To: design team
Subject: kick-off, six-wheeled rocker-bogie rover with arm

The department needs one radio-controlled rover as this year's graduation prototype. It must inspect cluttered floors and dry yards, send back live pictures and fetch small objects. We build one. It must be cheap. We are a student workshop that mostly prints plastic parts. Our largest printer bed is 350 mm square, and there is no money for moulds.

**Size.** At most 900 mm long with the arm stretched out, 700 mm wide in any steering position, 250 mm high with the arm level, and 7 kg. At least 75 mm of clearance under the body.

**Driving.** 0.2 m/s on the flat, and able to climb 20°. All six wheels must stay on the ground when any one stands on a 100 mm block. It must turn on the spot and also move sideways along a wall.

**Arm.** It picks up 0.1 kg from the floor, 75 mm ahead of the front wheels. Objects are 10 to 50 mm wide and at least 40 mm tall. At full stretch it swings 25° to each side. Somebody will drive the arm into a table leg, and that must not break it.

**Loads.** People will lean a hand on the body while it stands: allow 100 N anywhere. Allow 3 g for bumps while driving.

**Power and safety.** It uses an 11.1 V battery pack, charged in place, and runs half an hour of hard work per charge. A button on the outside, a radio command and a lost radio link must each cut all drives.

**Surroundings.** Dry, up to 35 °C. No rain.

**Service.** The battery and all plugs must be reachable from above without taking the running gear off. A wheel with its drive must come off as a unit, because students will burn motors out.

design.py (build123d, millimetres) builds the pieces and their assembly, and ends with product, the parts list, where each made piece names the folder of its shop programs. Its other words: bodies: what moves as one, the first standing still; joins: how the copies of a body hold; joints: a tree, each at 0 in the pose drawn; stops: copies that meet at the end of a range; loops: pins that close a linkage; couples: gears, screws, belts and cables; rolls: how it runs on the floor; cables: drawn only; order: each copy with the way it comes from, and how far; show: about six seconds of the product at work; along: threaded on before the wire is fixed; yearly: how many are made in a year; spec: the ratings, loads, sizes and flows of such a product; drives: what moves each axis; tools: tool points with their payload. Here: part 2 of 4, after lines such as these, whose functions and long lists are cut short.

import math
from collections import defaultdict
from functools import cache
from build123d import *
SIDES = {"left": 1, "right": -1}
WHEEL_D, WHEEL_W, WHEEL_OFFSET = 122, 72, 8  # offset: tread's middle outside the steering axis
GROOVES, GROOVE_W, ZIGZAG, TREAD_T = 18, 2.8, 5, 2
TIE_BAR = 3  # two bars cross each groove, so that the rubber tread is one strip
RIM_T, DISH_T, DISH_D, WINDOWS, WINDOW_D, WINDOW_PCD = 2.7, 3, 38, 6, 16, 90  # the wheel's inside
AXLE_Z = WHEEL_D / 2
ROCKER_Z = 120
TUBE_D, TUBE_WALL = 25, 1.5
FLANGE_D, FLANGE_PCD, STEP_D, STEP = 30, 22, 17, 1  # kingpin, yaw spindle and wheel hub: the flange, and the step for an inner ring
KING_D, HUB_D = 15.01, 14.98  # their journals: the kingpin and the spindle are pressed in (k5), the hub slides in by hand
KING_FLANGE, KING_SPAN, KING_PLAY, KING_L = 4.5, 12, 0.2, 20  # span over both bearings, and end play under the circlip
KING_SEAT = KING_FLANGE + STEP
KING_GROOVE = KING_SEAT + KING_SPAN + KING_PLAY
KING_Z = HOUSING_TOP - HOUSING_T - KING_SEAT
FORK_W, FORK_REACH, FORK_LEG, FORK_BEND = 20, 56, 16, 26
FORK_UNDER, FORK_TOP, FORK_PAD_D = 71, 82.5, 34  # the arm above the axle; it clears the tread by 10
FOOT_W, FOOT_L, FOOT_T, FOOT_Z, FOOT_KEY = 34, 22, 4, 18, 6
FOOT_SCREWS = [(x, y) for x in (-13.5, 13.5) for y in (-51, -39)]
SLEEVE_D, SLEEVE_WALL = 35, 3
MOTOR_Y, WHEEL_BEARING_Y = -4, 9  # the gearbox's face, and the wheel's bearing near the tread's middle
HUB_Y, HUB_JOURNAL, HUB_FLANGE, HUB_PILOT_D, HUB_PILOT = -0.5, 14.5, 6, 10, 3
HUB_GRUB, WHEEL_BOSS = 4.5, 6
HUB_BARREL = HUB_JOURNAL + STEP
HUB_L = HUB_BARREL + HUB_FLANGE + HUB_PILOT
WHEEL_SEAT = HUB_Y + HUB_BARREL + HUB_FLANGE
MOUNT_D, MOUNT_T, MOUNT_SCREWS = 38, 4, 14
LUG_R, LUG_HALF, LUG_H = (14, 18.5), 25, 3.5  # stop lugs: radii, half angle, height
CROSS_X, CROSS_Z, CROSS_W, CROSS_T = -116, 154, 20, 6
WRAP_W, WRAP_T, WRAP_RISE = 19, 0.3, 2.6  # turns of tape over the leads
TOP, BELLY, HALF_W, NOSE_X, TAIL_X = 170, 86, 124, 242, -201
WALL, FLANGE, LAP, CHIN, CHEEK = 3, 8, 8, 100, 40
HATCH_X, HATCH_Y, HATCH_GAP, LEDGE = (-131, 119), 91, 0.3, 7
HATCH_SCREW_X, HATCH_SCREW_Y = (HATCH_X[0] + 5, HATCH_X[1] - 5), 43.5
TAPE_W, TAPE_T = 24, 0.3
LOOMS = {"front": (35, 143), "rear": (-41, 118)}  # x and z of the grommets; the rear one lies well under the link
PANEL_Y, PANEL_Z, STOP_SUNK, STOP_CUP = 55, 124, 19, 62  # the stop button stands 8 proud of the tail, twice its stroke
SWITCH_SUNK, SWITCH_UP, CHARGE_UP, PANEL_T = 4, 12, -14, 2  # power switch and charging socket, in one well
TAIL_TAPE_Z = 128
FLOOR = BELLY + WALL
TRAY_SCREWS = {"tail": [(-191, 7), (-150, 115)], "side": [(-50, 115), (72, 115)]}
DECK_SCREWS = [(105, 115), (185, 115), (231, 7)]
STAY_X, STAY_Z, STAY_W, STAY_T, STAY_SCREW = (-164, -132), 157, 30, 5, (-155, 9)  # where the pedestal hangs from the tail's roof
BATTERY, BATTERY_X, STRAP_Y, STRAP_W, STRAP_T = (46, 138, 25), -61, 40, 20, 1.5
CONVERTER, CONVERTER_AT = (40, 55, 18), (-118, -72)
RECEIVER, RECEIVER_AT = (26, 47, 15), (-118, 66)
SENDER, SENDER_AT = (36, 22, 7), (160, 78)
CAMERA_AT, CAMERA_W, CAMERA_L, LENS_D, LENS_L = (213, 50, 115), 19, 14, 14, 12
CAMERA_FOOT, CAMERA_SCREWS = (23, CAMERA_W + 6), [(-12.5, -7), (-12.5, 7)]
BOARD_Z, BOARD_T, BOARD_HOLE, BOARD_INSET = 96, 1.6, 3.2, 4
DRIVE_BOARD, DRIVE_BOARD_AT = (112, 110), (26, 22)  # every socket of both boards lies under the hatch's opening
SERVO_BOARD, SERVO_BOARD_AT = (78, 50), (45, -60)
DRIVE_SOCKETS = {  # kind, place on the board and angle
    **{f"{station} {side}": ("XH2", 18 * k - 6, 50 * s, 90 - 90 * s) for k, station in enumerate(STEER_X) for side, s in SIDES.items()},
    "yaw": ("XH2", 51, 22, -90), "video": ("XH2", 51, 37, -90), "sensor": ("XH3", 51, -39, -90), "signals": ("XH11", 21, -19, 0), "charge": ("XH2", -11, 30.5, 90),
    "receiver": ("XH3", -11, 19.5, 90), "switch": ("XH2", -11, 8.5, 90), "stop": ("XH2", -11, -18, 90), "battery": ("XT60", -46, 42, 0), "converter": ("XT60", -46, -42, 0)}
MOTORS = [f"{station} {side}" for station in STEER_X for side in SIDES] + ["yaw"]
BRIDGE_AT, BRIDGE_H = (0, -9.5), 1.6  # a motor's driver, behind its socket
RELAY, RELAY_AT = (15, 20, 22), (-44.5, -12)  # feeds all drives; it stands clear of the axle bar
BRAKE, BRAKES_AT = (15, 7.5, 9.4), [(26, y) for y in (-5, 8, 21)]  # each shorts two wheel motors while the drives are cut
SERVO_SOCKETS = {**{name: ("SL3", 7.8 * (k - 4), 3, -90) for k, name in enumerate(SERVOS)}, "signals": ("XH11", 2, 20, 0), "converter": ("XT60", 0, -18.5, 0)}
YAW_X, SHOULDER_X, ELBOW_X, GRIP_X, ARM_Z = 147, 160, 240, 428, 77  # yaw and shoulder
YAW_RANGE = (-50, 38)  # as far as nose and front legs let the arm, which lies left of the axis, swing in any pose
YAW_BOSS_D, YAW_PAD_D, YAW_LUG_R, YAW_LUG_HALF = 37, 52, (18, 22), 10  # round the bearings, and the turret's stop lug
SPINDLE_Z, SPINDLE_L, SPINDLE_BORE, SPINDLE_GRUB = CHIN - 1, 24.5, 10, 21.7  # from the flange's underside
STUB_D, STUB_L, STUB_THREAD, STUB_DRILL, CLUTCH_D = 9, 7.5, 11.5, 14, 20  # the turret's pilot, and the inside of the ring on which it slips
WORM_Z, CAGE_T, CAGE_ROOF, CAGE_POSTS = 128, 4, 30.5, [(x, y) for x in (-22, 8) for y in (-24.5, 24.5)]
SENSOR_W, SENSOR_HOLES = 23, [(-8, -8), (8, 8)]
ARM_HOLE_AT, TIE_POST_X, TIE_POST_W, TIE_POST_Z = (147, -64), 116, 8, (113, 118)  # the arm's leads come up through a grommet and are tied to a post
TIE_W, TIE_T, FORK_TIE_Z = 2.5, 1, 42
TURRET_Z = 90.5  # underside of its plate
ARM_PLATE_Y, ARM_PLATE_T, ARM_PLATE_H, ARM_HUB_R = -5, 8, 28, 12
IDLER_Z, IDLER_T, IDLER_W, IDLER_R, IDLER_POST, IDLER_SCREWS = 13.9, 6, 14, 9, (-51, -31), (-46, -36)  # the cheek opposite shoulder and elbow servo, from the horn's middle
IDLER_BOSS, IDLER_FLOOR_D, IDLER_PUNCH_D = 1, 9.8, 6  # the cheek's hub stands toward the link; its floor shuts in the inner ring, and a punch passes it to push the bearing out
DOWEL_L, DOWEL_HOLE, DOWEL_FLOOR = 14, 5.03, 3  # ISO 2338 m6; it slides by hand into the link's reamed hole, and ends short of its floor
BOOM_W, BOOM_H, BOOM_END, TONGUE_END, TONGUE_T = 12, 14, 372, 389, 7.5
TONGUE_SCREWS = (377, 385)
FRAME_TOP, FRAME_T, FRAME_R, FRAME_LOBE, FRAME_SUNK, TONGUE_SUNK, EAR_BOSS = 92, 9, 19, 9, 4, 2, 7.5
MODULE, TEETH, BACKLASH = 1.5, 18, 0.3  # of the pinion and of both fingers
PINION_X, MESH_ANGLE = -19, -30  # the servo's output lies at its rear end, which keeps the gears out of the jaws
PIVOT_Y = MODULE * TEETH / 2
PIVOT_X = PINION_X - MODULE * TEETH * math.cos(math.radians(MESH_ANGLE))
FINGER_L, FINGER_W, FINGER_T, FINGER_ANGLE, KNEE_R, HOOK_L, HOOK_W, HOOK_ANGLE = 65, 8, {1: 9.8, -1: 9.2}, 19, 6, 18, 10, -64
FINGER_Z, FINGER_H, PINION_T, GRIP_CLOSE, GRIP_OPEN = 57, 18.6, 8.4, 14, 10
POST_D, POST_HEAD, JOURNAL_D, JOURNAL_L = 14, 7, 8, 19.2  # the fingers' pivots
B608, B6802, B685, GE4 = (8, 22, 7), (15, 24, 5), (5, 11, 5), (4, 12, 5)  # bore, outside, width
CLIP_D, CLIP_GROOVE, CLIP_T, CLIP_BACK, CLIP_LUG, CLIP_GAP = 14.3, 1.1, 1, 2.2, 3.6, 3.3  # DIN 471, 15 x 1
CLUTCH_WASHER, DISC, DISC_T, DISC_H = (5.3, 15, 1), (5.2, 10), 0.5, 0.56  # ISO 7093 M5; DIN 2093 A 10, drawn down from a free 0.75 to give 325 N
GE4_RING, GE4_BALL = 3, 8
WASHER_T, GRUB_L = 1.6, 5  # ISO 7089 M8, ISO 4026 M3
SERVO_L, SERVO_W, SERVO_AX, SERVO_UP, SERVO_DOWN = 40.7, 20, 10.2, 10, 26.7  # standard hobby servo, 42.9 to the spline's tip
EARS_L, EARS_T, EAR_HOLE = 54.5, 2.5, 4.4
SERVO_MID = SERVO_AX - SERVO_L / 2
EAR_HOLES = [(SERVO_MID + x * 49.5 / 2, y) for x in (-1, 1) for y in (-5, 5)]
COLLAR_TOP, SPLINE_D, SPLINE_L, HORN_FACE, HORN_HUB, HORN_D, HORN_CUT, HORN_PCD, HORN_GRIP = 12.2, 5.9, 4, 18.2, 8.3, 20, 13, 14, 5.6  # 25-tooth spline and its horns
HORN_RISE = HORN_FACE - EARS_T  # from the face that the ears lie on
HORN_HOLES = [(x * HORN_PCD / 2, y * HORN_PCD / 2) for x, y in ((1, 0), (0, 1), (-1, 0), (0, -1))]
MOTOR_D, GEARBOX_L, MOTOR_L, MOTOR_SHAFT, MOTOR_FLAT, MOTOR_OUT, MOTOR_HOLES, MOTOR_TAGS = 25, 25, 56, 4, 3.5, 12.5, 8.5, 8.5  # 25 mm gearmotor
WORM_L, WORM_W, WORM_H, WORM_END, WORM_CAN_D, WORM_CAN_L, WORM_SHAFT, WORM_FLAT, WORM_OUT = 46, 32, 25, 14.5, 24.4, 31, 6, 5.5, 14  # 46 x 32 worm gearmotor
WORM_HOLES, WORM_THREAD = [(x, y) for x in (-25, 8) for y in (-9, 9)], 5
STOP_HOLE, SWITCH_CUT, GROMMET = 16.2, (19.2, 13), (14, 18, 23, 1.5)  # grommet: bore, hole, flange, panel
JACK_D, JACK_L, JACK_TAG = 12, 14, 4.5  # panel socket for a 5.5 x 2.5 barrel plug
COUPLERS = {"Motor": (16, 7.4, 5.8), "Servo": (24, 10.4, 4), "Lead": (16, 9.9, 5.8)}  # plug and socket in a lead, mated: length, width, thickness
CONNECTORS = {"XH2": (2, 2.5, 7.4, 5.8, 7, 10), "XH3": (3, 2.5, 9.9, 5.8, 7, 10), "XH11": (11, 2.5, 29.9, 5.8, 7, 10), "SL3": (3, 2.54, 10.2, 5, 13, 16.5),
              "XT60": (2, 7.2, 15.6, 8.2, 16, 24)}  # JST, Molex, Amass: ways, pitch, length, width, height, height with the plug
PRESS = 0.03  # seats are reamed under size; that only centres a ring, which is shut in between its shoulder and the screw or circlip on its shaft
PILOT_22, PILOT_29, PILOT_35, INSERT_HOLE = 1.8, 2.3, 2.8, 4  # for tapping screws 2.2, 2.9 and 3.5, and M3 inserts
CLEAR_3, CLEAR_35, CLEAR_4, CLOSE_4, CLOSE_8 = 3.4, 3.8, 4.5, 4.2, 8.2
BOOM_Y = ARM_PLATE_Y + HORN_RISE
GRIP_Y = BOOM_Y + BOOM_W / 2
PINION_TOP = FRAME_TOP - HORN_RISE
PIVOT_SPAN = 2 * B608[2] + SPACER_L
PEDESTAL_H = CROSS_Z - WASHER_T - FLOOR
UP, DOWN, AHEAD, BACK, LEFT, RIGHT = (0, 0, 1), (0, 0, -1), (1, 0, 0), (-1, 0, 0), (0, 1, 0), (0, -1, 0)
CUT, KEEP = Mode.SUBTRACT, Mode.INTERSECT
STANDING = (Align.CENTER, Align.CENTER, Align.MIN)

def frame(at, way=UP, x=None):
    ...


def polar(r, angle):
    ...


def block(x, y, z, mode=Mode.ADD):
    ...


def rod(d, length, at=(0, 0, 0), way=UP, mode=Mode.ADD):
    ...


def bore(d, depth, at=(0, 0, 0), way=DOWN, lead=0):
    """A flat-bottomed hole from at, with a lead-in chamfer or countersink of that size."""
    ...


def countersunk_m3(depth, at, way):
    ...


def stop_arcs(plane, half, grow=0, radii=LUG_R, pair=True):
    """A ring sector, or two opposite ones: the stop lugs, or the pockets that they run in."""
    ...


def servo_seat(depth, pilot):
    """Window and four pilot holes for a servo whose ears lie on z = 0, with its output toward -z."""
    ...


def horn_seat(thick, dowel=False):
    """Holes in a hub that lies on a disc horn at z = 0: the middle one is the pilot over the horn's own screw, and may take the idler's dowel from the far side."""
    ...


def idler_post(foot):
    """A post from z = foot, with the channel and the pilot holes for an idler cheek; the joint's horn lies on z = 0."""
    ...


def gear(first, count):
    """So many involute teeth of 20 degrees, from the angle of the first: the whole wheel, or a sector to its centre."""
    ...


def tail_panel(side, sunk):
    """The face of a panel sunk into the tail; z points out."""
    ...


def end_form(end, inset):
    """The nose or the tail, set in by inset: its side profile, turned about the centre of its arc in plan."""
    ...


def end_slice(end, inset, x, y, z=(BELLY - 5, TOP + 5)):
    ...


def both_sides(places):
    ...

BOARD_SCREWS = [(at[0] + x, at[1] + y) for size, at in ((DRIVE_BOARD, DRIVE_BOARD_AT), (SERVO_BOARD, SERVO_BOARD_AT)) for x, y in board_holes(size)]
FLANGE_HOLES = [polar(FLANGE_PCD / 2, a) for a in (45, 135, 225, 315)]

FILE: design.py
def make_fork():
    y, seat = (-FORK_REACH, FOOT_L - FORK_REACH), KING_Z - AXLE_Z
    with BuildPart() as fork:
        with BuildSketch(Plane.YZ) as side:
            Polygon((0, FORK_TOP), (-FORK_REACH, FORK_TOP), (-FORK_REACH, FOOT_Z), (FORK_LEG - FORK_REACH, FOOT_Z), (FORK_LEG - FORK_REACH, FORK_UNDER), (0, FORK_UNDER), align=None)
            for corner, r in (((-FORK_REACH, FORK_TOP), FORK_BEND), ((FORK_LEG - FORK_REACH, FORK_UNDER), FORK_BEND - FORK_LEG)):
                fillet(side.vertices().sort_by_distance((*corner, 0))[0], r)
        extrude(amount=FORK_W / 2, both=True)
        rod(FORK_PAD_D, FORK_TOP - FORK_UNDER, (0, 0, FORK_UNDER))  # the kingpin's flange lies in it
        bore(FLANGE_D + 0.2, FORK_TOP - seat, (0, 0, FORK_TOP), lead=0.4)
        for place in FLANGE_HOLES:
            countersunk_m3(seat - FORK_UNDER, (*place, FORK_UNDER), UP)
        block((-FOOT_W / 2, FOOT_W / 2), y, (FOOT_Z, FOOT_Z + FOOT_T))
        block((-FOOT_KEY / 2 - 0.1, FOOT_KEY / 2 + 0.1), y, (FOOT_Z, FOOT_Z + 1.5), CUT)  # keyway for the sleeve
        for x, y in FOOT_SCREWS:
            bore(CLEAR_3, FOOT_T, (x, y, FOOT_Z), UP)
    return fork.part


def make_motor_sleeve():
    face, nose, pad = MOTOR_Y + SLEEVE_WALL, WHEEL_BEARING_Y + B6802[2], FOOT_L - FORK_REACH
    with BuildPart() as sleeve:
        rod(SLEEVE_D, FORK_REACH + nose, (0, nose, 0), RIGHT)
        chamfer(sleeve.edges().filter_by(GeomType.CIRCLE), 0.5)
        with BuildSketch(Plane.YZ):  # the pad under the fork's foot
            Polygon((-FORK_REACH, 2), (pad + FOOT_Z - 2, 2), (pad, FOOT_Z), (-FORK_REACH, FOOT_Z), align=None)
        extrude(amount=FOOT_W / 2, both=True)
        block((-FOOT_KEY / 2, FOOT_KEY / 2), (-FORK_REACH, pad), (FOOT_Z, FOOT_Z + 1.2))
        bore(MOTOR_D + 0.3, FORK_REACH + MOTOR_Y, (0, -FORK_REACH, 0), LEFT, lead=0.6)
        bore(7.4, SLEEVE_WALL, (0, face, 0), RIGHT)
        bore(B6802[1] - 2.4, nose - face, (0, nose, 0), RIGHT)  # the nose holds the wheel's bearing
        bore(B6802[1] - PRESS, B6802[2], (0, nose, 0), RIGHT, lead=0.5)
        bore(4, SLEEVE_D / 2, (0, HUB_Y + HUB_GRUB, 0), AHEAD)  # way in for the hub's set screw
        for way in (-1, 1):
            bore(6.9, nose - face, (way * MOTOR_HOLES, nose, 0), RIGHT)
            countersunk_m3(SLEEVE_WALL, (way * MOTOR_HOLES, face, 0), RIGHT)
        for x, y in FOOT_SCREWS:
            bore(PILOT_29, 10, (x, y, FOOT_Z))
    return sleeve.part


def make_wheel_hub():
    with BuildPart() as hub:
        rod(HUB_D, HUB_JOURNAL)
        rod(STEP_D, STEP, (0, 0, HUB_JOURNAL))
        rod(FLANGE_D, HUB_FLANGE, (0, 0, HUB_BARREL))
        rod(HUB_PILOT_D, HUB_L)
        chamfer([e for k in (0, -1) for e in hub.edges().group_by(Axis.Z)[k]], 0.5)
        bore(MOTOR_SHAFT + 0.03, HUB_L, way=UP)
        bore(3, STEP_D / 2, (0, 0, HUB_GRUB), AHEAD)
        for x, y in FLANGE_HOLES:
            bore(4, HUB_FLANGE, (x, y, HUB_BARREL), UP)
    return hub.part


def make_wheel():
    r, boss = WHEEL_D / 2 - TREAD_T, DISH_D / 2
    inner, outer = WHEEL_OFFSET - WHEEL_W / 2 - WHEEL_SEAT, WHEEL_OFFSET + WHEEL_W / 2 - WHEEL_SEAT
    mouth, slant = boss - 3 + outer - WHEEL_BOSS, DISH_T * math.sqrt(2)
    with BuildPart() as wheel:
        with BuildSketch(Plane.XZ):  # drum, and a dish of 45 degrees from its outer face down to the hub
            Polygon((r, inner), (r, outer), (mouth, outer), (boss - 3, WHEEL_BOSS), (0, WHEEL_BOSS), (0, 0), (boss, 0), (boss, 3 + WHEEL_BOSS - slant),
                    (mouth + slant - DISH_T, outer - DISH_T), (r - RIM_T, outer - DISH_T), (r - RIM_T, inner), align=None)
        revolve(axis=Axis.Z)
        bore(HUB_PILOT_D + 0.2, WHEEL_BOSS, way=UP, lead=0.5)
        for x, y in FLANGE_HOLES:
            bore(CLEAR_4, WHEEL_BOSS, (x, y, 0), UP)
        with PolarLocations(WINDOW_PCD / 2, WINDOWS):
            bore(WINDOW_D, DISH_T, (0, 0, outer))
    return wheel.part


GROOVE_ZIGZAG = [(ZIGZAG * x, WHEEL_W * y / 12) for x, y in ((-1, -3), (1, -1), (-1, 1), (1, 3))]  # round the wheel and across it
GROOVE_NOTCH = [(ZIGZAG, WHEEL_W / 4 + TIE_BAR), (0.6 * ZIGZAG, WHEEL_W / 2)]


def make_tread():
    """A rubber strip round the wheel, its ends butted between two grooves; these run straight at both rims, and in a zigzag between."""
    with BuildPart() as tread:
        Cylinder(WHEEL_D / 2, WHEEL_W)
        Cylinder(WHEEL_D / 2 - TREAD_T, WHEEL_W, mode=CUT)
        with BuildPart(mode=Mode.PRIVATE) as groove:
            with BuildSketch(Plane((WHEEL_D / 2, 0, 0), x_dir=LEFT, z_dir=AHEAD)):
                for run in (GROOVE_ZIGZAG, GROOVE_NOTCH, [(-x, -y) for x, y in GROOVE_NOTCH]):
                    Polygon(*[(x + GROOVE_W / 2, y) for x, y in run], *[(x - GROOVE_W / 2, y) for x, y in run[::-1]], align=None)
            extrude(amount=2 * TREAD_T, both=True)
        with PolarLocations(0, GROOVES, 180 / GROOVES):
            add(groove.part, mode=CUT)
    return tread.part


# ---------------------------------------------------------------- arm

def make_turret():
    face, shoulder = ARM_PLATE_Y - HORN_RISE, SHOULDER_X - YAW_X
    mid, rim = shoulder + SERVO_MID, FLANGE_D / 2 + 1
    with BuildPart() as turret:
        block((mid - 29, mid + 29), (face, face + ARM_PLATE_T), (ARM_Z - ARM_PLATE_H / 2, SPINDLE_Z))
        fillet(turret.edges().filter_by(Axis.Y).group_by(Axis.Z)[0], 4)
        with BuildSketch(Plane.XY.offset(TURRET_Z)):
            Circle(rim)
            Polygon((mid - 29, face + 1), (mid + 29, face + 1), (mid + 29, face + ARM_PLATE_T), polar(rim, 45), polar(rim, 110), (mid - 29, ARM_PLATE_Y + IDLER_Z), align=None)
        extrude(amount=SPINDLE_Z - TURRET_Z)
        block([shoulder + x for x in IDLER_POST], (face, ARM_PLATE_Y + IDLER_Z), (ARM_Z, SPINDLE_Z))
        with Locations(frame((shoulder, ARM_PLATE_Y, ARM_Z), LEFT, AHEAD)):
            idler_post(-HORN_RISE)
        extrude(stop_arcs(Plane((0, 0, SPINDLE_Z), x_dir=BACK), YAW_LUG_HALF, radii=YAW_LUG_R, pair=False), amount=LUG_H + 0.5)
        bore(CLUTCH_D, 0.5, (0, 0, SPINDLE_Z))
        bore(STUB_D + 0.2, SPINDLE_Z - TURRET_Z - 0.5, (0, 0, SPINDLE_Z - 0.5), lead=0.4)
        with Locations(frame((shoulder, face, ARM_Z), RIGHT, AHEAD)):
            servo_seat(ARM_PLATE_T, ARM_PLATE_T)
    return turret.part


def make_upper_arm():
    reach = ELBOW_X - SHOULDER_X
    with BuildPart() as arm:
        with BuildSketch():
            with Locations((reach + SERVO_MID, 0)):
                RectangleRounded(EARS_L + 2, ARM_PLATE_H, 5)
            Polygon((0, -ARM_HUB_R + 2), (reach - 30, -ARM_HUB_R), (reach - 30, ARM_HUB_R), (0, ARM_HUB_R - 2), align=None)
        extrude(amount=ARM_PLATE_T)
        rod(2 * ARM_HUB_R, BOOM_W)
        horn_seat(BOOM_W, dowel=True)
        with Locations((reach, 0, HORN_RISE)):
            idler_post(-HORN_RISE)
        with Locations(frame((reach, 0, 0), DOWN, AHEAD)):
            servo_seat(ARM_PLATE_T, ARM_PLATE_T)
    return arm.part


def make_idler_cheek():  # a second bearing, 24 from the servo's own, takes the side loads off its spline
    with BuildPart() as cheek:
        block((IDLER_POST[0], 0), (-IDLER_W / 2, IDLER_W / 2), (0, IDLER_T))
        rod(2 * IDLER_R, IDLER_BOSS + IDLER_T, (0, 0, -IDLER_BOSS))
        bore(B685[1] - PRESS, B685[2], (0, 0, -IDLER_BOSS), UP, lead=0.3)
        with Locations((0, 0, B685[2] - IDLER_BOSS)):  # the floor falls away from the outer ring's shoulder as a 118 degree drill point does
            Cone(IDLER_FLOOR_D / 2, IDLER_PUNCH_D / 2, (IDLER_FLOOR_D - IDLER_PUNCH_D) / 2 / math.tan(math.radians(59)), align=STANDING, mode=CUT)
        bore(IDLER_PUNCH_D, IDLER_T, way=UP)
        for x in IDLER_SCREWS:
            bore(CLEAR_3, IDLER_T, (x, 0, 0), UP)
    return cheek.part


def make_boom():
    end, tip = BOOM_END - ELBOW_X, TONGUE_END - ELBOW_X
    with BuildPart() as boom:  # its top lies toward -y
        block((0, tip), (-BOOM_H / 2, BOOM_H / 2), (0, BOOM_W))
        block((end, tip), (TONGUE_T - BOOM_H / 2, BOOM_H / 2), (0, BOOM_W), CUT)
        rod(2 * ARM_HUB_R, BOOM_W)
        horn_seat(BOOM_W, dowel=True)
        for x in TONGUE_SCREWS:
            bore(PILOT_29, TONGUE_T, (x - ELBOW_X, -BOOM_H / 2, BOOM_W / 2), LEFT)
    return boom.part


def make_gripper_frame():
    back = BOOM_END - GRIP_X
    with BuildPart() as plate:
        with BuildSketch() as plan:
            with Locations((back, 0)):
                Rectangle(-back, 2 * FRAME_R, align=(Align.MIN, Align.CENTER))
            fillet(plan.vertices().group_by(Axis.X)[0], 3)
            Circle(FRAME_R)
            with Locations(*[(PINION_X - x, y) for x, y in EAR_HOLES[:2]]):  # bosses for the front ear's screws
                Circle(EAR_BOSS / 2)
            with Locations((PIVOT_X, PIVOT_Y), (PIVOT_X, -PIVOT_Y)):
                Circle(FRAME_LOBE)
        extrude(amount=-FRAME_T)
        with Locations(Location((PINION_X, 0), 180)):
            servo_seat(FRAME_T, FRAME_T)
        block((back, TONGUE_END - GRIP_X + 0.2), (-BOOM_W / 2 - 0.1, BOOM_W / 2 + 0.1), (-FRAME_T, ARM_Z + BOOM_H / 2 - FRAME_TOP), CUT)  # locates the boom
        for x in TONGUE_SCREWS:
            bore(CLEAR_3, FRAME_T, (x - GRIP_X, 0, 0))
            bore(6, TONGUE_SUNK, (x - GRIP_X, 0, 0))
        for side in (-1, 1):
            bore(CLOSE_4, FRAME_T, (PIVOT_X, side * PIVOT_Y, 0))
            bore(8.4, FRAME_SUNK, (PIVOT_X, side * PIVOT_Y, 0))
    return plate.part


def make_finger_post():
    with BuildPart() as post:
        rod(POST_D, POST_HEAD)
        rod(JOURNAL_D, POST_HEAD + JOURNAL_L)
        chamfer(post.edges().group_by(Axis.Z)[-1], 0.3)
        bore(CLOSE_4, POST_HEAD + JOURNAL_L, way=UP)
    return post.part


def make_gripper_strap():
    with BuildPart() as strap:
        with BuildSketch():
            SlotCenterToCenter(2 * PIVOT_Y, 14, rotation=90)
            with Locations((0, PIVOT_Y), (0, -PIVOT_Y)):
                Circle(CLEAR_4 / 2, mode=CUT)
        extrude(amount=WALL)
    return strap.part


def finger(side, first, teeth, width):
    """Bar, rounded knee and hook about the finger's pivot, and a hub with so many teeth of that width."""
    knee = Location(polar(FINGER_L, side * FINGER_ANGLE), side * HOOK_ANGLE)
    with BuildPart() as part:
        with BuildSketch():
            with BuildLine():
                FilletPolyline((0, 0), knee.position, (knee * Pos(HOOK_L / 2, 0)).position, radius=KNEE_R)
            trace(line_width=FINGER_W)
            with Locations(knee * Pos(HOOK_L - HOOK_W / 2, 0)):
                RectangleRounded(HOOK_W, HOOK_W, 3)
        extrude(amount=FINGER_T[side], dir=UP)
        rod(2 * FRAME_LOBE - 1, FINGER_H)
        extrude(gear(first, teeth), amount=width, dir=UP)
        bore(JOURNAL_D + 0.4, FINGER_H, (0, 0, FINGER_H), lead=0.4)
    return part.part


def make_finger_left():  # its teeth meet the right finger's below, and the pinion's above
    return finger(1, -130, 8, FINGER_H)


def make_finger_right():
    return finger(-1, 40, 6, FINGER_T[1])


def make_pinion():
    with BuildPart() as pinion:  # it hangs under the horn, z down
        extrude(gear(0, TEETH), amount=PINION_T, dir=UP)
        horn_seat(PINION_T)
    return pinion.part


# ---------------------------------------------------------------- bought parts
# Their outsides only: no balls, splines, windings or contact pins

def screw(d, length, head_d, head_h, drive, tip=0):
    """A pan or button head on z = 0 with a cross recess (drive 0) or a hexagon socket; tip: the cone of a tapping screw."""
    with BuildPart() as part:
        with BuildSketch(Plane.XZ):
            with BuildLine():
                end = [(0.1 * d, -length), (d / 2, tip - length)] if tip else [(0.39 * d, -length), (d / 2, 0.1 * d - length)]
                rim, crown = (head_d / 2, head_h * (0.15 if drive else 0.4)), (head_d * (0.2 if drive else 0.28), head_h)
                Polyline(crown, (0, head_h), (0, -length), *end, (d / 2, 0), (head_d / 2, 0), rim)
                RadiusArc(crown, rim, 0.6 * head_d if drive else 0.4 * head_d)
            make_face()
        revolve(axis=Axis.Z)
        with BuildSketch(Plane.XY.offset(head_h)):
            if drive:
                RegularPolygon(drive / 2, 6, major_radius=False)
            else:
                Rectangle(0.5 * head_d, 0.12 * head_d)
                Rectangle(0.12 * head_d, 0.5 * head_d)
        extrude(amount=-0.6 * head_h, mode=CUT)
    return part.part


def make_pan_screw(d, length):  # ISO 7045
    return screw(d, length, *{2: (4, 1.6), 3: (5.6, 2.4), 4: (8, 3.1)}[d], 0)


def make_tapping_screw(d, length):
    return screw(d, length, *{2.2: (4.2, 1.8), 2.9: (5.5, 2.4), 3.5: (6.6, 2.9)}[d], 0, 0.8 * d)


def make_button_screw(d, length):  # ISO 7380
    return screw(d, length, *{4: (7.6, 2.2, 2.5), 5: (9.5, 2.75, 3), 8: (14, 4.4, 5)}[d])


def make_countersunk_screw(length):  # ISO 10642 M3
    with BuildPart() as part:
        rod(3, length, way=DOWN)
        with Locations(frame((0, 0, 0), DOWN)):
            Cone(3.36, 1.5, 1.86, align=STANDING)
        with BuildSketch():
            RegularPolygon(1, 6, major_radius=False)
        extrude(amount=-1.3, mode=CUT)
    return part.part


def make_set_screw(length):  # ISO 4026 M3
    with BuildPart() as part:
        rod(3, length, way=DOWN)
        chamfer(part.edges().group_by(Axis.Z)[0], 0.36)
        with BuildSketch():
            RegularPolygon(0.75, 6, major_radius=False)
        extrude(amount=-2, mode=CUT)
    return part.part


def make_nut(d, flats, height, collar):  # ISO 10511
    with BuildPart() as nut:
        with BuildSketch():
            RegularPolygon(flats / 2, 6, major_radius=False)
        extrude(amount=height)
        with Locations((0, 0, height)):
            Cone(0.47 * flats, 0.4 * flats, collar, align=STANDING)
        bore(d, height + collar, way=UP)
    return nut.part


def make_ring(inside, outside, height, z=0):
    with BuildPart() as ring:
        rod(outside, height, (0, 0, z))
        bore(inside, height, (0, 0, z), UP)
    return ring.part


def make_dowel():  # ISO 2338
    with BuildPart() as dowel:
        rod(B685[0], DOWEL_L)
        chamfer(dowel.edges().filter_by(GeomType.CIRCLE), 0.5)
    return dowel.part


def make_circlip():
    inner = CLIP_D / 2
    with BuildPart() as clip:
        with BuildSketch():
            with Locations((0, 0.2 * CLIP_BACK)):  # it thins toward its lugs
                Circle(inner + 0.8 * CLIP_BACK)
            Rectangle(3 * CLIP_GAP, inner + CLIP_LUG, align=(Align.CENTER, Align.MAX))
            Circle(inner + CLIP_LUG, mode=KEEP)
            Circle(inner, mode=CUT)
            Rectangle(CLIP_GAP, CLIP_D, align=(Align.CENTER, Align.MAX), mode=CUT)
            with Locations((0, 1.2 - inner - CLIP_LUG * 0.9)), GridLocations(2 * CLIP_GAP, 0, 2, 1):
                Circle(0.85, mode=CUT)
        extrude(amount=CLIP_T)
    return clip.part


def make_disc_spring():
    inner, outer = (size / 2 for size in DISC)
    with BuildPart() as disc:
        with BuildSketch(Plane.XZ):
            Polygon((outer, 0), (outer, DISC_T), (inner, DISC_H), (inner, DISC_H - DISC_T), align=None)
        revolve(axis=Axis.Z)
    return disc.part


def race(size):
    return size[0] + 0.32 * (size[1] - size[0])


def make_inner_ring(size):
    return make_ring(size[0], race(size), size[2])


def make_outer_ring(size):
    with BuildPart() as ring:
        add(make_ring(race(size) + 0.2, size[1], size[2]))
        for z, way in ((0, UP), (size[2], DOWN)):  # the shields lie a little below the faces
            bore(size[1] - 0.25 * (size[1] - size[0]), 0.3, (0, 0, z), way)
    return ring.part


def make_eye_ball():
    with BuildPart() as ball:
        Sphere(GE4_BALL / 2)
        Box(GE4_BALL, GE4_BALL, GE4[2], mode=KEEP)
        Cylinder(GE4[0] / 2, GE4[2], mode=CUT)
    return ball.part


def make_eye_ring():
    with BuildPart() as ring:
        Cylinder(GE4[1] / 2, GE4_RING)
        Sphere(GE4_BALL / 2 + 0.03, mode=CUT)
    return ring.part


@cache
def make_servo_case():
    x = (SERVO_AX - SERVO_L, SERVO_AX)
    with BuildPart() as case:
        block(x, (-SERVO_W / 2, SERVO_W / 2), (-SERVO_DOWN, SERVO_UP))
        fillet(case.edges().filter_by(Axis.Z), 1)
        for z in (4.9, -17.5):  # seams between lid, middle and floor
            with BuildSketch(Plane.XY.offset(z)):
                with Locations((SERVO_MID, 0)):
                    Rectangle(SERVO_L + 1, SERVO_W + 1)
                    Rectangle(SERVO_L - 0.5, SERVO_W - 0.5, mode=CUT)
            extrude(amount=0.25, mode=CUT)
        with BuildSketch():
            with Locations((SERVO_MID, 0)):
                RectangleRounded(EARS_L, SERVO_W, 1.6)
            with Locations(*EAR_HOLES):
                Circle(EAR_HOLE / 2, mode=CUT)
        extrude(amount=EARS_T)
        rod(13, COLLAR_TOP)
        rod(10, COLLAR_TOP, (-8, 0, 0))
        bore(SPLINE_D + 0.1, 2, (0, 0, COLLAR_TOP))
        with Locations((SERVO_MID, 0, -SERVO_DOWN)):  # the case's four screws
            with GridLocations(SERVO_L - 5, SERVO_W - 5, 2, 2):
                Cylinder(1.9, 2, mode=CUT)
                Cylinder(1.5, 0.8, align=STANDING, mode=CUT)
    return case.part


@cache
def make_servo_output(disc):
    """The spline with its horn and the horn's screw: an aluminium disc with four M3 holes, or a double arm cut to lie within the kingpin."""
    with BuildPart() as output:
        rod(SPLINE_D, SPLINE_L + 2, (0, 0, COLLAR_TOP - 2))
        rod(HORN_HUB, HORN_FACE - COLLAR_TOP - 0.5, (0, 0, HORN_FACE), DOWN)
        with BuildSketch(Plane.XY.offset(HORN_FACE)):
            if disc:
                Circle(HORN_D / 2)
                with Locations(*HORN_HOLES):
                    Circle(1.5, mode=CUT)
            else:
                RectangleRounded(HORN_CUT, HORN_HUB + 0.1, 2)
        extrude(amount=-2.5)
        rod(5.4, 1.5, (0, 0, HORN_FACE))
    return output.part


def make_gearmotor():
    with BuildPart() as motor:
        rod(MOTOR_D, GEARBOX_L, way=DOWN)
        rod(MOTOR_D - 0.6, MOTOR_L, way=DOWN)
        fillet(motor.edges().group_by(Axis.Z)[0], 1.2)
        rod(7, 2.5)
        rod(8, 2.5, (0, 0, -MOTOR_L), DOWN)
        bore(MOTOR_SHAFT + 0.06, 8.5, (0, 0, 2.5))
        for way in (-1, 1):
            bore(3, 6, (way * MOTOR_HOLES, 0, 0))
            block((way * MOTOR_TAGS - 0.25, way * MOTOR_TAGS + 0.25), (-1.2, 1.2), (-MOTOR_L - 3, -MOTOR_L))
    return motor.part


def d_shaft(d, flat, start, end, flat_l):
    with BuildPart() as shaft:
        rod(d, end - start, (0, 0, start))
        chamfer(shaft.edges().filter_by(GeomType.CIRCLE), 0.3)
        block((flat - d / 2, d), (-d, d), (end - flat_l, end), CUT)
    return shaft.part


def make_gearmotor_shaft():
    return d_shaft(MOTOR_SHAFT, MOTOR_FLAT, -5.9, MOTOR_OUT, 9)


WORM_BACK = WORM_END - WORM_L - WORM_CAN_L


def make_worm_motor():
    with BuildPart() as motor:
        block((WORM_END - WORM_L, WORM_END), (-WORM_W / 2, WORM_W / 2), (-WORM_H, 0))
        fillet(motor.edges().filter_by(Axis.Z), 3)
        rod(10, 0.8)
        rod(WORM_CAN_D, WORM_CAN_L, (WORM_BACK, 0, -WORM_H / 2), AHEAD)
        rod(10, 2.4, (WORM_BACK, 0, -WORM_H / 2), BACK)
        for side in (-1, 1):
            block((WORM_BACK - 8, WORM_BACK), (side * 7.75, side * 8.25), (-WORM_H / 2 - 1.4, -WORM_H / 2 + 1.4))
        bore(WORM_SHAFT + 0.1, WORM_H + 1, (0, 0, 1))
        for x, y in WORM_HOLES:
            bore(3, WORM_THREAD, (x, y, 0))
    return motor.part


def make_worm_shaft():  # a through shaft, its far end sawn off flush for the magnet
    return d_shaft(WORM_SHAFT, WORM_FLAT, -WORM_H, WORM_OUT, 11)


def make_magnet():
    with BuildPart() as magnet:
        rod(6, 3)
        chamfer(magnet.edges().filter_by(GeomType.CIRCLE), 0.2)
    return magnet.part


def make_angle_sensor():
    with BuildPart() as sensor:
        Box(SENSOR_W, SENSOR_W, BOARD_T, align=STANDING)
        block((-2.5, 2.5), (-2, 2), (-1.5, 0))
        for x, y in SENSOR_HOLES:
            bore(2.5, BOARD_T, (x, y, 0), UP)
    return sensor.part


def make_module(size, edge):
    with BuildPart() as module:
        Box(*size, align=STANDING)
        fillet(module.edges().filter_by(Axis.Y), edge)
    return module.part


def make_video_sender():
    with BuildPart() as sender:
        add(make_module(SENDER, 1))
        rod(4, 36, (-SENDER[0] / 4, 0, SENDER[2] - 1))  # aerial
    return sender.part


def make_camera():
    with BuildPart() as camera:
        Box(CAMERA_L, CAMERA_W, CAMERA_W)
        fillet(camera.edges().filter_by(Axis.X), 2)
        rod(LENS_D, LENS_L, (CAMERA_L / 2, 0, 0), AHEAD)
        bore(LENS_D - 4, 1, (CAMERA_L / 2 + LENS_L, 0, 0), BACK, lead=0.8)
        for side in (-1, 1):
            bore(2, 4, (0, side * CAMERA_W / 2, 0), (0, -side, 0))
    return camera.part


def plug_outline(kind):
    """The plug's section, with the rib that keys it."""
    length, width = CONNECTORS[kind][2:4]
    with BuildSketch(Plane.XY.offset(2)) as outline:
        Rectangle(length - 1.6, width - 1.6)
        Rectangle(1.5, width / 2, align=(Align.CENTER, Align.MIN))
    return outline.sketch


def make_socket(kind):
    length, width, height = CONNECTORS[kind][2:5]
    with BuildPart() as socket:
        Box(length, width, height, align=STANDING)
        extrude(plug_outline(kind), amount=height, mode=CUT)
    return socket.part


def make_plug(kind):
    length, width, height, top = CONNECTORS[kind][2:]
    with BuildPart() as plug:
        extrude(plug_outline(kind), amount=top - 2)
        block((-length / 2, length / 2), (-width / 2, width / 2), (height + 1, top))
    return plug.part


def make_coupler(kind):
    """A plug in its socket, lying along x on z = 0."""
    length, width, thick = COUPLERS[kind]
    with BuildPart() as coupler:
        block((-length / 2, length / 4), (-width / 2, width / 2), (0, thick))
        block((0, length / 2), (0.8 - width / 2, width / 2 - 0.8), (0.6, thick - 0.6))
    return coupler.part


def make_charging_socket():
    with BuildPart() as socket:
        rod(JACK_D + 1.8, 2)
        chamfer(socket.edges().group_by(Axis.Z)[-1], 0.5)
        rod(JACK_D, JACK_L, way=DOWN)
        bore(6.3, 10, (0, 0, 2))
        rod(2.45, 9, (0, 0, -8))
        for y in (-4, 0, 4):
            block((-1.1, 1.1), (y - 0.2, y + 0.2), (-JACK_L - JACK_TAG, -JACK_L))
    return socket.part


def make_charging_nut():
    with BuildPart() as nut:
        with BuildSketch(Plane.XY.offset(-PANEL_T)):
            RegularPolygon(7, 6, major_radius=False)
            Circle(JACK_D / 2, mode=CUT)
        extrude(amount=-4.3)
    return nut.part


def make_bridge():  # HSOP-8
    with BuildPart() as chip:
        Box(4.9, 3.9, BRIDGE_H, align=STANDING)
        with GridLocations(1.27, 0, 4, 1):
            Box(0.4, 6, 0.3, align=STANDING)
    return chip.part


def make_heat_sink():
    with BuildPart() as sink:
        Box(6.5, 6.5, 1, align=STANDING)
        with GridLocations(1.9, 0, 4, 1):
            Box(0.8, 6.5, 5, align=STANDING)
    return sink.part


def make_battery_strap():
    with BuildPart() as strap:
        with BuildSketch(Plane.XZ):
            RectangleRounded(BATTERY[0] + 2 * STRAP_T, BATTERY[2] + WALL + 2 * STRAP_T, STRAP_T)
            Rectangle(BATTERY[0], BATTERY[2] + WALL, mode=CUT)
        extrude(amount=STRAP_W / 2, both=True)
    return strap.part


def cable_tie(width, length, half, rise):
    """Drawn tight round a bar of that section with wires or a coupler on its +y face; its tail is cut off."""
    with BuildPart() as tie:
        with BuildSketch():
            bundle = Polygon((-width / 2, 0), (width / 2, 0), (width / 2, length), (half, length + rise), (-half, length + rise), (-width / 2, length), align=None)
            offset(amount=TIE_T)
            add(bundle, mode=CUT)
        extrude(amount=TIE_W / 2, both=True)
        block((width / 2, width / 2 + 4.6), (length / 2 - 2.5, length / 2 + 2.5), (-2.35, 2.35))
    return tie.part


def make_fork_tie():
    return cable_tie(FORK_W, FORK_LEG, COUPLERS["Motor"][1] / 2, COUPLERS["Motor"][2])


def make_deck_tie():
    return cable_tie(TIE_POST_W, TIE_POST_Z[1] - TIE_POST_Z[0], 1.9, 4)


def make_grommet():
    with BuildPart() as grommet:
        rod(GROMMET[2], 2)
        rod(GROMMET[2], 2, (0, 0, -GROMMET[3]), DOWN)
        fillet(grommet.edges().filter_by(GeomType.CIRCLE), 0.8)
        rod(GROMMET[1], GROMMET[3], way=DOWN)
        bore(GROMMET[0], 6, (0, 0, 2))
    return grommet.part


def make_stop_body():
    with BuildPart() as body:
        rod(20, 5)
        fillet(body.edges().group_by(Axis.Z)[-1], 1.2)
        rod(16, 9.5, way=DOWN)
        bore(13.4, 5, (0, 0, 5))
    return body.part


def make_stop_head():
    with BuildPart() as head:
        rod(30, 14, (0, 0, 13))
        fillet(head.edges().group_by(Axis.Z)[-1], 7)
        fillet(head.edges().group_by(Axis.Z)[0], 1.5)
        rod(13.1, 10, (0, 0, 4))
    return head.part


def make_stop_contacts():
    with BuildPart() as contacts:
        block((-10, 10), (-10, 10), (-15.5, -9.5))
        fillet(contacts.edges().filter_by(Axis.Z), 2)
        block((-8.6, 8.6), (-8.9, 8.9), (-28, -15.5))
        with Locations((0, 0, -31)):
            with GridLocations(0, 13.3, 1, 2):
                Box(2.8, 0.5, 6)
    return contacts.part


def make_switch_housing():
    end = SWITCH_CUT[0] / 2 - 0.2
    with BuildPart() as housing:
        Box(21, 15, 2, align=STANDING)
        fillet(housing.edges().filter_by(Axis.Z), 1)
        block((-end, end), (0.15 - SWITCH_CUT[1] / 2, SWITCH_CUT[1] / 2 - 0.15), (-12.5, 0))
        with BuildSketch(Plane.XZ):  # snap wedges behind the panel
            Polygon((end, -PANEL_T), (end, -8), (end + 0.75, -PANEL_T), align=None)
            mirror(about=Plane.YZ)
        extrude(amount=2.9, both=True)
        block((-8.45, 8.45), (-5.65, 5.65), (-4.6, 2), CUT)
        bore(1.3, 12.2, (0, -6.1, 1), LEFT)
        for x in (0, 7):
            block((x - 0.4, x + 0.4), (-2.4, 2.4), (-20, -12.5))
    return housing.part


def make_switch_rocker():
    with BuildPart() as rocker:
        with BuildSketch(Plane.XZ):
            with Locations(Location((0, 1), 10)):
                Circle(8.3)
                Polygon((0, 1.3), (-8.3, 2.8), (-8.3, -2), (8.3, -2), (8.3, 2.8), align=None, mode=KEEP)
        extrude(amount=5.5, both=True)
        rod(1.2, 12.1, (0, -6.05, 1), LEFT)
    return rocker.part


def seam_tape(end, x, low):
    with BuildPart() as tape:
        add(end_slice(end, -TAPE_T, x, (-TAPE_W / 2, TAPE_W / 2), (low, TOP + 1)))
        add(end_form(end, 0), mode=CUT)
    return tape.part


def make_nose_tape():
    return seam_tape("nose", (HATCH_X[1] + 1.5, NOSE_X + 1), CHIN + 2)

def make_tail_tape():
    return seam_tape("tail", (TAIL_X - 1, HATCH_X[0] - HATCH_GAP), TAIL_TAPE_Z)


def wrap_outline(r, rise, half, grow):
    """A round member of radius r with leads on its top, as a taut tape lies round them."""
    touch = half + math.degrees(math.acos(r / (r + rise)))
    with BuildSketch(Plane.YZ) as outline:
        with BuildLine():
            CenterArc((0, 0), r + rise + grow, 90 - half, 2 * half)
            CenterArc((0, 0), r + grow, 90 + touch, 360 - 2 * touch)
            for side in (-1, 1):
                Line(polar(r + rise + grow, 90 + side * half), polar(r + grow, 90 + side * touch))
        make_face()
    return outline.sketch


def make_tube_wrap():
    with BuildPart() as wrap:
        extrude(wrap_outline(TUBE_D / 2, WRAP_RISE, 28, WRAP_T), amount=WRAP_W / 2, both=True)
        extrude(wrap_outline(TUBE_D / 2, WRAP_RISE, 28, 0), amount=WRAP_W / 2, both=True, mode=CUT)
    return wrap.part


def make_boom_wrap():
    with BuildPart() as wrap:
        for grow, mode in ((WRAP_T, Mode.ADD), (0, CUT)):
            w, h = BOOM_W / 2 + grow, BOOM_H / 2 + grow
            with BuildSketch(Plane.YZ):
                Polygon((-w, -h), (w, -h), (w, h), (1.5, h + WRAP_RISE), (-1.5, h + WRAP_RISE), (-w, h), align=None)
            extrude(amount=WRAP_W / 2, both=True, mode=mode)
    return wrap.part


# ---------------------------------------------------------------- where each copy sits, what holds it, and when it goes in
# Screws in tapped metal, but for the hatch's four, take a thread locker that spares plastics; the others have lock nuts or cut their own thread.

PLACES, BODIES = defaultdict(list), defaultdict(list)
JOINS, JOINTS, STOPS, LOOPS, DRIVES, WHEELS, ORDER = [], [], [], [], [], [], []
HOME, FLIP = Location(), Rot(180, 0, 0)
TAIL_FITTINGS = [tail_panel(-1, STOP_SUNK), *(tail_panel(1, SWITCH_SUNK) * Pos(up, 0, 0) for up in (SWITCH_UP, CHARGE_UP))]  # stop, switch, charging socket


def xyz(v):
    return [round(c, 4) for c in Vector(v)]


def point(place, *at):
    return xyz((place * Pos(*at)).position)


def heading(place, way=UP):
    return xyz((place * Pos(*way)).position - place.position)


def copy(piece, place, body):
    PLACES[piece].append(place)
    BODIES[body].append(f"{piece}-{len(PLACES[piece])}")
    return BODIES[body][-1]


def step(steps, names, way=None, travel=30, **words):
    steps.append({"put": names, **({"from": xyz(way), "travel": travel} if way else {}), **words})
    return names


def put(steps, piece, place, body, way=None, travel=30):
    """One copy, which comes along its own z unless a way is given; the first of a group just lies there."""
    return step(steps, [copy(piece, place, body)], (way or heading(place)) if steps else None, travel)[0]


def fasten(steps, piece, places, body, travel=25):
    return step(steps, [copy(piece, place, body) for place in places], heading(places[0]), travel)


def put_unit(steps, parts, place, way=None, travel=30):
    """A bought unit: (piece, body) for its fixed and moving parts."""
    return step(steps, [copy(piece, place, body) for piece, body in parts], way or heading(place), travel)


def put_group(steps, name, inner, way=None, travel=60):
    steps.append({"group": name, "steps": inner})
    step(steps, ["@" + name], way, travel)


def join(a, others, how):
    JOINS.extend([a, b, how] for b in ([others] if isinstance(others, str) else others))


def hinge(name, on, moves, at, axis, swing=None, **words):
    JOINTS.append({"name": name, "type": "hinge", "on": on, "moves": moves, "at": xyz(at), "axis": xyz(axis), **({"range": list(swing)} if swing else {}), **words})


BEARINGS = {B608: "608", B6802: "6802", B685: "685"}


def press_bearing(steps, size, place, way, seat, outer_body, inner_body):
    """Its outer ring goes into the seat; gives the inner ring."""
    outer, inner = put_unit(steps, [(f"Bearing {BEARINGS[size]} outer ring", outer_body), (f"Bearing {BEARINGS[size]} inner ring", inner_body)], place, heading(place, way), 45)
    join(outer, seat, "press")
    return inner


def pivot_bearings(steps, place, seat, outer_body, inner_body):
    """Two 608 bearings pressed in from both ends of a seat that starts at place and runs along its z, with a spacer between their inner rings."""
    press_bearing(steps, B608, place, DOWN, seat, outer_body, inner_body)
    put(steps, "Bearing spacer", place * Pos(0, 0, B608[2]), inner_body, travel=40)
    press_bearing(steps, B608, place * Pos(0, 0, PIVOT_SPAN - B608[2]), UP, seat, outer_body, inner_body)


def fit_kingpin(steps, piece, place, seat, outer_body, inner_body):
    """The lower 6802 bearing, a kingpin or the yaw spindle from below, the upper bearing (pressed on both its rings at once) and the circlip."""
    lower = press_bearing(steps, B6802, place * Pos(0, 0, KING_SEAT), DOWN, seat, outer_body, inner_body)
    pin = put(steps, piece, place, inner_body, DOWN, 35)
    upper = press_bearing(steps, B6802, place * Pos(0, 0, KING_SEAT + KING_SPAN - B6802[2]), UP, seat, outer_body, inner_body)
    join(pin, [lower, upper], "press")
    join(put(steps, "Circlip 15", place * Pos(0, 0, KING_GROOVE) * Rot(0, 0, 90), inner_body), pin, "snap")


def fit_idler(steps, name, horn, body, moves):
    """On the bench the bearing is pressed flush onto the dowel by its inner ring, and into the cheek by its outer ring, so that neither balls nor servo take the force.
    Then the dowel slides into the link, and the cheek is screwed into its channel."""
    cheek, pivot, place = [], [], horn * Pos(0, 0, IDLER_Z)
    seat, mouth = put(cheek, "Idler cheek", place, body), place * Pos(0, 0, -IDLER_BOSS)
    dowel = put(pivot, "Dowel 5x14", mouth * Pos(0, 0, B685[2] - DOWEL_L), moves)
    join(dowel, press_bearing(pivot, B685, mouth, UP, seat, body, moves), "press")
    put_group(cheek, f"{name} pivot", pivot, heading(horn, DOWN), 20)
    put_group(steps, f"{name} idler", cheek, heading(horn), 30)
    fasten(steps, "Tapping screw 2.9x13", [place * Pos(x, 0, IDLER_T) for x in IDLER_SCREWS], body)


def fit_servo(steps, kind, seat, body, moves, screw="Tapping screw 3.5x9.5"):
    """A servo whose ears lie on the seat's z = 0 with its output toward -z, and its four screws."""
    place = seat * Pos(0, 0, EARS_T) * FLIP
    pair = put_unit(steps, [(f"{kind} servo case", body), (f"{kind} servo output", moves)], place, heading(seat), 30)
    fasten(steps, screw, [seat * Pos(x, y, EARS_T) for x, y in EAR_HOLES], body, 45)
    return pair, place


def horn_screws(steps, horn, body):
    fasten(steps, "Screw M3x8", [horn * Pos(x, y, HORN_GRIP) for x, y in HORN_HOLES], body)


def servo_drive(joint, pair, stall=1, speed=350):
    """Stall torque and free speed at 6 V; a third of the stall may be asked steadily."""
    DRIVES.append({"joint": joint, "by": pair, "rated": round(stall / 3, 2), "peak": stall, "speed": speed})


def lay_shell():
    parts = {}
    for name, s in SIDES.items():
        half = []
        side = put(half, f"Side {name}", HOME, "body")
        tail = put(half, f"Tail {name}", HOME, "body", BACK)
        nose = put(half, f"Nose {name}", HOME, "body", AHEAD)
        join(side, [tail, nose], "glue")
        for segment, x in zip((tail, nose), HATCH_SCREW_X):
            join(segment, put(half, "Insert M3x4", Pos(x, s * HATCH_SCREW_Y, TOP - WALL), "body"), "press")  # knurled inserts are melted in
        join(side, fasten(half, "Insert M3x6", [frame((0, s * HALF_W, ROCKER_Z + k * MOUNT_SCREWS), (0, s, 0)) for k in (-1, 1)], "body"), "press")  # melted in too
        join(side, fasten(half, "Grommet", [frame((x, s * HALF_W, z), (0, s, 0)) for x, z in LOOMS.values()], "body"), "snap")
        put_group(ORDER, f"shell {name}", half, None if s > 0 else RIGHT)
        parts[name] = tail, nose
    for (left, right), tape in zip(zip(*parts.values()), ("Tail tape", "Nose tape")):
        join(left, right, "glue")
        join(put(ORDER, tape, HOME, "body", (-1 if tape == "Tail tape" else 1, 0, 1)), [left, right], "glue")

    stop, switch, charge = TAIL_FITTINGS
    put_unit(ORDER, [("Stop button body", "body"), ("Stop button head", "stop button")], stop, travel=45)
    put(ORDER, "Stop button nut", stop * Pos(0, 0, PANEL_T - WALL), "body", heading(stop, DOWN), 15)
    put(ORDER, "Stop button contacts", stop, "body", heading(stop, DOWN), 10)
    JOINTS.append({"name": "stop button", "type": "slide", "on": "body", "moves": "stop button", "at": point(stop, 0, 0, 27), "axis": heading(stop, DOWN), "range": [0, 4],
                   "holds_by": ["Stop button head-1", "Stop button body-1"]})
    housing, rocker = put_unit(ORDER, [("Power switch housing", "body"), ("Power switch rocker", "power switch")], switch)
    join(housing, parts["left"][0], "snap")
    hinge("power switch", "body", "power switch", point(switch, 0, 0, 1), heading(switch, LEFT), (0, 20), holds_by=[rocker, housing])
    put(ORDER, "Charging socket", charge, "body")
    put(ORDER, "Charging socket nut", charge, "body", heading(charge, DOWN), 20)

    put(ORDER, "Axle bar", frame((0, 0, ROCKER_Z), LEFT), "body", travel=270)
    for s in SIDES.values():
        mount = frame((0, s * HALF_W, ROCKER_Z), (0, s, 0), AHEAD)
        put(ORDER, "Rocker mount", mount, "body")
        fasten(ORDER, "Countersunk screw M3x10", [mount * Pos(0, k * MOUNT_SCREWS, MOUNT_T) for k in (-1, 1)], "body")


def lay_forearm(steps):
    top, pinion = Pos(GRIP_X, GRIP_Y, FRAME_TOP), Pos(GRIP_X + PINION_X, GRIP_Y, PINION_TOP) * FLIP
    elbow = frame((ELBOW_X, BOOM_Y, ARM_Z), LEFT, AHEAD)
    put(steps, "Boom", elbow, "forearm")
    horn_screws(steps, elbow, "forearm")
    fit_idler(steps, "elbow", elbow, "upper arm", "forearm")
    hand = []
    put(hand, "Gripper frame", top, "forearm")
    pair, LEADS["grip"] = fit_servo(hand, "Gripper", top * Location((PINION_X, 0), 180), "forearm", "pinion")
    put(hand, "Pinion", pinion, "pinion")
    horn_screws(hand, pinion, "pinion")
    pivots = {name: (GRIP_X + PIVOT_X, GRIP_Y + s * PIVOT_Y) for name, s in SIDES.items()}
    under = FRAME_TOP - FRAME_T - POST_HEAD - JOURNAL_L - WALL
    fasten(hand, "Finger post", [Pos(*at, FRAME_TOP - FRAME_T) * FLIP for at in pivots.values()], "forearm")
    for name, at in pivots.items():
        put(hand, f"Finger {name}", Pos(*at, FINGER_Z), f"finger {name}", DOWN)
        hinge(f"finger {name}", "forearm", f"finger {name}", (*at, FINGER_Z), UP)
    put(hand, "Gripper strap", Pos(GRIP_X + PIVOT_X, GRIP_Y, under), "forearm", DOWN)
    fasten(hand, "Screw M4x40", [Pos(*at, FRAME_TOP - FRAME_SUNK) for at in pivots.values()], "forearm", 50)
    fasten(hand, "Lock nut M4", [Pos(*at, under) * FLIP for at in pivots.values()], "forearm")
    put_group(steps, "gripper", hand, AHEAD)
    fasten(steps, "Tapping screw 2.9x13", [Pos(x, GRIP_Y, FRAME_TOP - TONGUE_SUNK) for x in TONGUE_SCREWS], "forearm", 50)
    hinge("grip", "forearm", "pinion", pinion.position, UP, (-GRIP_OPEN, GRIP_CLOSE))
    servo_drive("grip", pair)  # the controller reads its current and closes to the rated torque only: 2.5 N at each hook


def lay_arm():
    deck = []
    plate = put(deck, "Deck", HOME, "body")
    axis, worm = Pos(YAW_X, 0, 0), Pos(YAW_X, 0, WORM_Z)
    join(plate, put(deck, "Grommet", Pos(*ARM_HOLE_AT, CHIN) * FLIP, "body"), "snap")
    fit_kingpin(deck, "Yaw spindle", axis * Pos(0, 0, SPINDLE_Z), plate, "body", "turret")
    # The slip clutch: a disc spring presses the turret on the spindle's flange, and its screw is set so that it slips at 1.3 N m, or 4 N at the gripper
    turret, clutch = put(deck, "Turret", axis, "turret", DOWN), axis * Pos(0, 0, TURRET_Z) * FLIP
    for piece, z in (("Large washer M5", 0), ("Disc spring", CLUTCH_WASHER[2]), ("Button screw M5x12", CLUTCH_WASHER[2] + DISC_H)):
        put(deck, piece, clutch * Pos(0, 0, z), "turret", travel=45)

    cage = []
    put(cage, "Motor cage", worm, "body")
    motor = put_unit(cage, [("Yaw motor", "body"), ("Yaw motor shaft", "turret")], worm * FLIP, BACK, 60)
    fasten(cage, "Countersunk screw M3x8", [worm * Pos(x, y, -CAGE_T) * FLIP for x, y in WORM_HOLES], "body")
    join(put(cage, "Sensor magnet", worm * Pos(0, 0, WORM_H), "turret"), motor[1], "glue")
    put(cage, "Angle sensor", worm * Pos(0, 0, CAGE_ROOF), "body")
    fasten(cage, "Tapping screw 2.2x6.5", [worm * Pos(x, y, CAGE_ROOF + BOARD_T) for x, y in SENSOR_HOLES], "body")
    put_group(deck, "yaw drive", cage, UP)
    fasten(deck, "Tapping screw 2.9x13", [worm * Pos(x, y, 0) for x, y in CAGE_POSTS], "body", 50)
    put(deck, "Set screw M3x5", frame((YAW_X + WORM_FLAT - WORM_SHAFT / 2 + GRUB_L, 0, SPINDLE_Z + SPINDLE_GRUB), AHEAD), "turret")
    # The whole range is free with the forearm raised. Stretched out level, the fingers meet a front wheel at 33 to the left and 39 to the right:
    # there the controller keeps to 30 each way, and the clutch slips if it doesn't
    hinge("yaw", "body", "turret", (YAW_X, 0, CHIN), UP, YAW_RANGE, after={"shoulder": 15, "elbow": -60})
    STOPS.extend({"joint": "yaw", "at": end, "between": [turret, plate]} for end in YAW_RANGE)  # after a slip, the controller finds its zero again on these
    DRIVES.append({"joint": "yaw", "by": motor, "rated": 1, "peak": 1.3, "speed": 55})  # at 11.1 V; the clutch sets the peak, under the 2 N m of the driver's 0.6 A

    eye, camera = [], Pos(*CAMERA_AT)
    put(eye, "Camera bracket", camera, "body")
    put(eye, "Camera", camera, "body")
    for s in SIDES.values():
        put(eye, "Screw M2x6", camera * frame((0, s * CAMERA_FOOT[1] / 2, 0), (0, s, 0)), "body")
    put_group(deck, "camera", eye, UP)
    fasten(deck, "Tapping screw 2.9x9.5", [camera * Pos(x, y, CHIN - CAMERA_AT[2]) * FLIP for x, y in CAMERA_SCREWS], "body")
    join(put(deck, "Video sender", Pos(*SENDER_AT, CHIN + WALL), "body"), plate, "glue")  # on foam tape

    pair, LEADS["shoulder"] = fit_servo(deck, "Shoulder", frame((SHOULDER_X, ARM_PLATE_Y - HORN_RISE, ARM_Z), RIGHT, AHEAD), "turret", "upper arm")
    hinge("shoulder", "turret", "upper arm", (SHOULDER_X, 0, ARM_Z), LEFT, (-5, 90))  # on level ground the elbow lands at 45
    servo_drive("shoulder", pair, 2.6, 375)  # arm and payload ask 0.67 N m, and 0.6 more to reach full speed in 0.2 s
    put_group(ORDER, "deck", deck, DOWN, 100)
    fasten(ORDER, "Tapping screw 2.9x13", [Pos(x, y, CHIN) * FLIP for x, y in both_sides(DECK_SCREWS)], "body")

    arm, shoulder = [], frame((SHOULDER_X, ARM_PLATE_Y, ARM_Z), LEFT, AHEAD)
    put(arm, "Upper arm", shoulder, "upper arm")
    pair, LEADS["elbow"] = fit_servo(arm, "Elbow", frame((ELBOW_X, ARM_PLATE_Y, ARM_Z), RIGHT, AHEAD), "upper arm", "forearm")
    hinge("elbow", "upper arm", "forearm", (ELBOW_X, 0, ARM_Z), LEFT, (-60, 120))  # the horn is clocked so that the servo's 180 degrees end short of the nose when the upper arm is level and straight ahead
    servo_drive("elbow", pair, 1.8, 330)
    lay_forearm(arm)
    put_group(ORDER, "arm", arm, LEFT, 30)
    horn_screws(ORDER, shoulder, "upper arm")
    fit_idler(ORDER, "shoulder", shoulder, "turret", "upper arm")


def lay_crossbar():
    post, top = [], Pos(CROSS_X, 0, FLOOR + PEDESTAL_H)
    pedestal = put(post, "Pedestal", Pos(CROSS_X, 0, FLOOR), "body")
    pivot_bearings(post, top * FLIP, pedestal, "body", "crossbar")
    put_group(ORDER, "pedestal", post, DOWN, 90)
    fasten(ORDER, "Tapping screw 3.5x13", [Pos(x, y, STAY_Z - STAY_T) * FLIP for x, y in both_sides([STAY_SCREW])], "body", 80)
    put(ORDER, "Washer M8", top, "crossbar")
    put(ORDER, "Crossbar", Pos(CROSS_X, 0, CROSS_Z), "crossbar", RIGHT, 290)
    put(ORDER, "Button screw M8x45", Pos(CROSS_X, 0, CROSS_Z + CROSS_T), "crossbar", travel=60)
    put(ORDER, "Lock nut M8", top * Pos(0, 0, -PIVOT_SPAN) * FLIP, "crossbar", travel=50)
    hinge("crossbar", "body", "crossbar", (CROSS_X, 0, CROSS_Z), UP)


def lay_tray():
    tray = []
    plate = put(tray, "Tray", HOME, "body")
    for piece, at, sockets in (("Drive board", DRIVE_BOARD_AT, DRIVE_SOCKETS), ("Servo board", SERVO_BOARD_AT, SERVO_SOCKETS)):
        fitted, place = [], Pos(*at, BOARD_Z)
        board = put(fitted, piece, place, "body")
        for name, (kind, x, y, angle) in sockets.items():
            SOCKETS[piece, name] = kind, place * Pos(x, y, BOARD_T) * Rot(0, 0, angle)
        join(board, step(fitted, [copy(f"Socket {kind}", seat, "body") for (on, _), (kind, seat) in SOCKETS.items() if on == piece], UP), "solder")
        if piece == "Drive board":
            seats = [SOCKETS[piece, name][1] * Pos(*BRIDGE_AT) for name in MOTORS]
            chips = fasten(fitted, "Motor bridge", seats, "body")
            join(board, chips, "solder")
            for chip, sink in zip(chips, fasten(fitted, "Heat sink", [seat * Pos(0, 0, BRIDGE_H) for seat in seats], "body")):
                join(chip, sink, "glue")
            for relay, spots in (("Drive relay", [RELAY_AT]), ("Brake relay", BRAKES_AT)):
                join(board, fasten(fitted, relay, [place * Pos(*spot, BOARD_T) for spot in spots], "body"), "solder")
        put_group(tray, piece.lower(), fitted, UP)
    fasten(tray, "Tapping screw 2.9x9.5", [Pos(x, y, BOARD_Z + BOARD_T) for x, y in BOARD_SCREWS], "body")
    join(plate, [put(tray, piece, Pos(*at, FLOOR), "body") for piece, at in (("Servo converter", CONVERTER_AT), ("Radio receiver", RECEIVER_AT))], "glue")  # on foam tape
    battery = put(tray, "Battery", Pos(BATTERY_X, 0, FLOOR), "body")
    for strap in step(tray, [copy("Battery strap", Pos(BATTERY_X, y, BELLY + (BATTERY[2] + WALL) / 2), "body") for y in (-STRAP_Y, STRAP_Y)], in_place="tied"):
        join(strap, [plate, battery], "tie")  # hook and loop
    put_group(ORDER, "tray", tray, DOWN, 100)
    fasten(ORDER, "Tapping screw 2.9x13", [Pos(x, y, BELLY) * FLIP for x, y in both_sides(TRAY_SCREWS["tail"] + TRAY_SCREWS["side"])], "body")
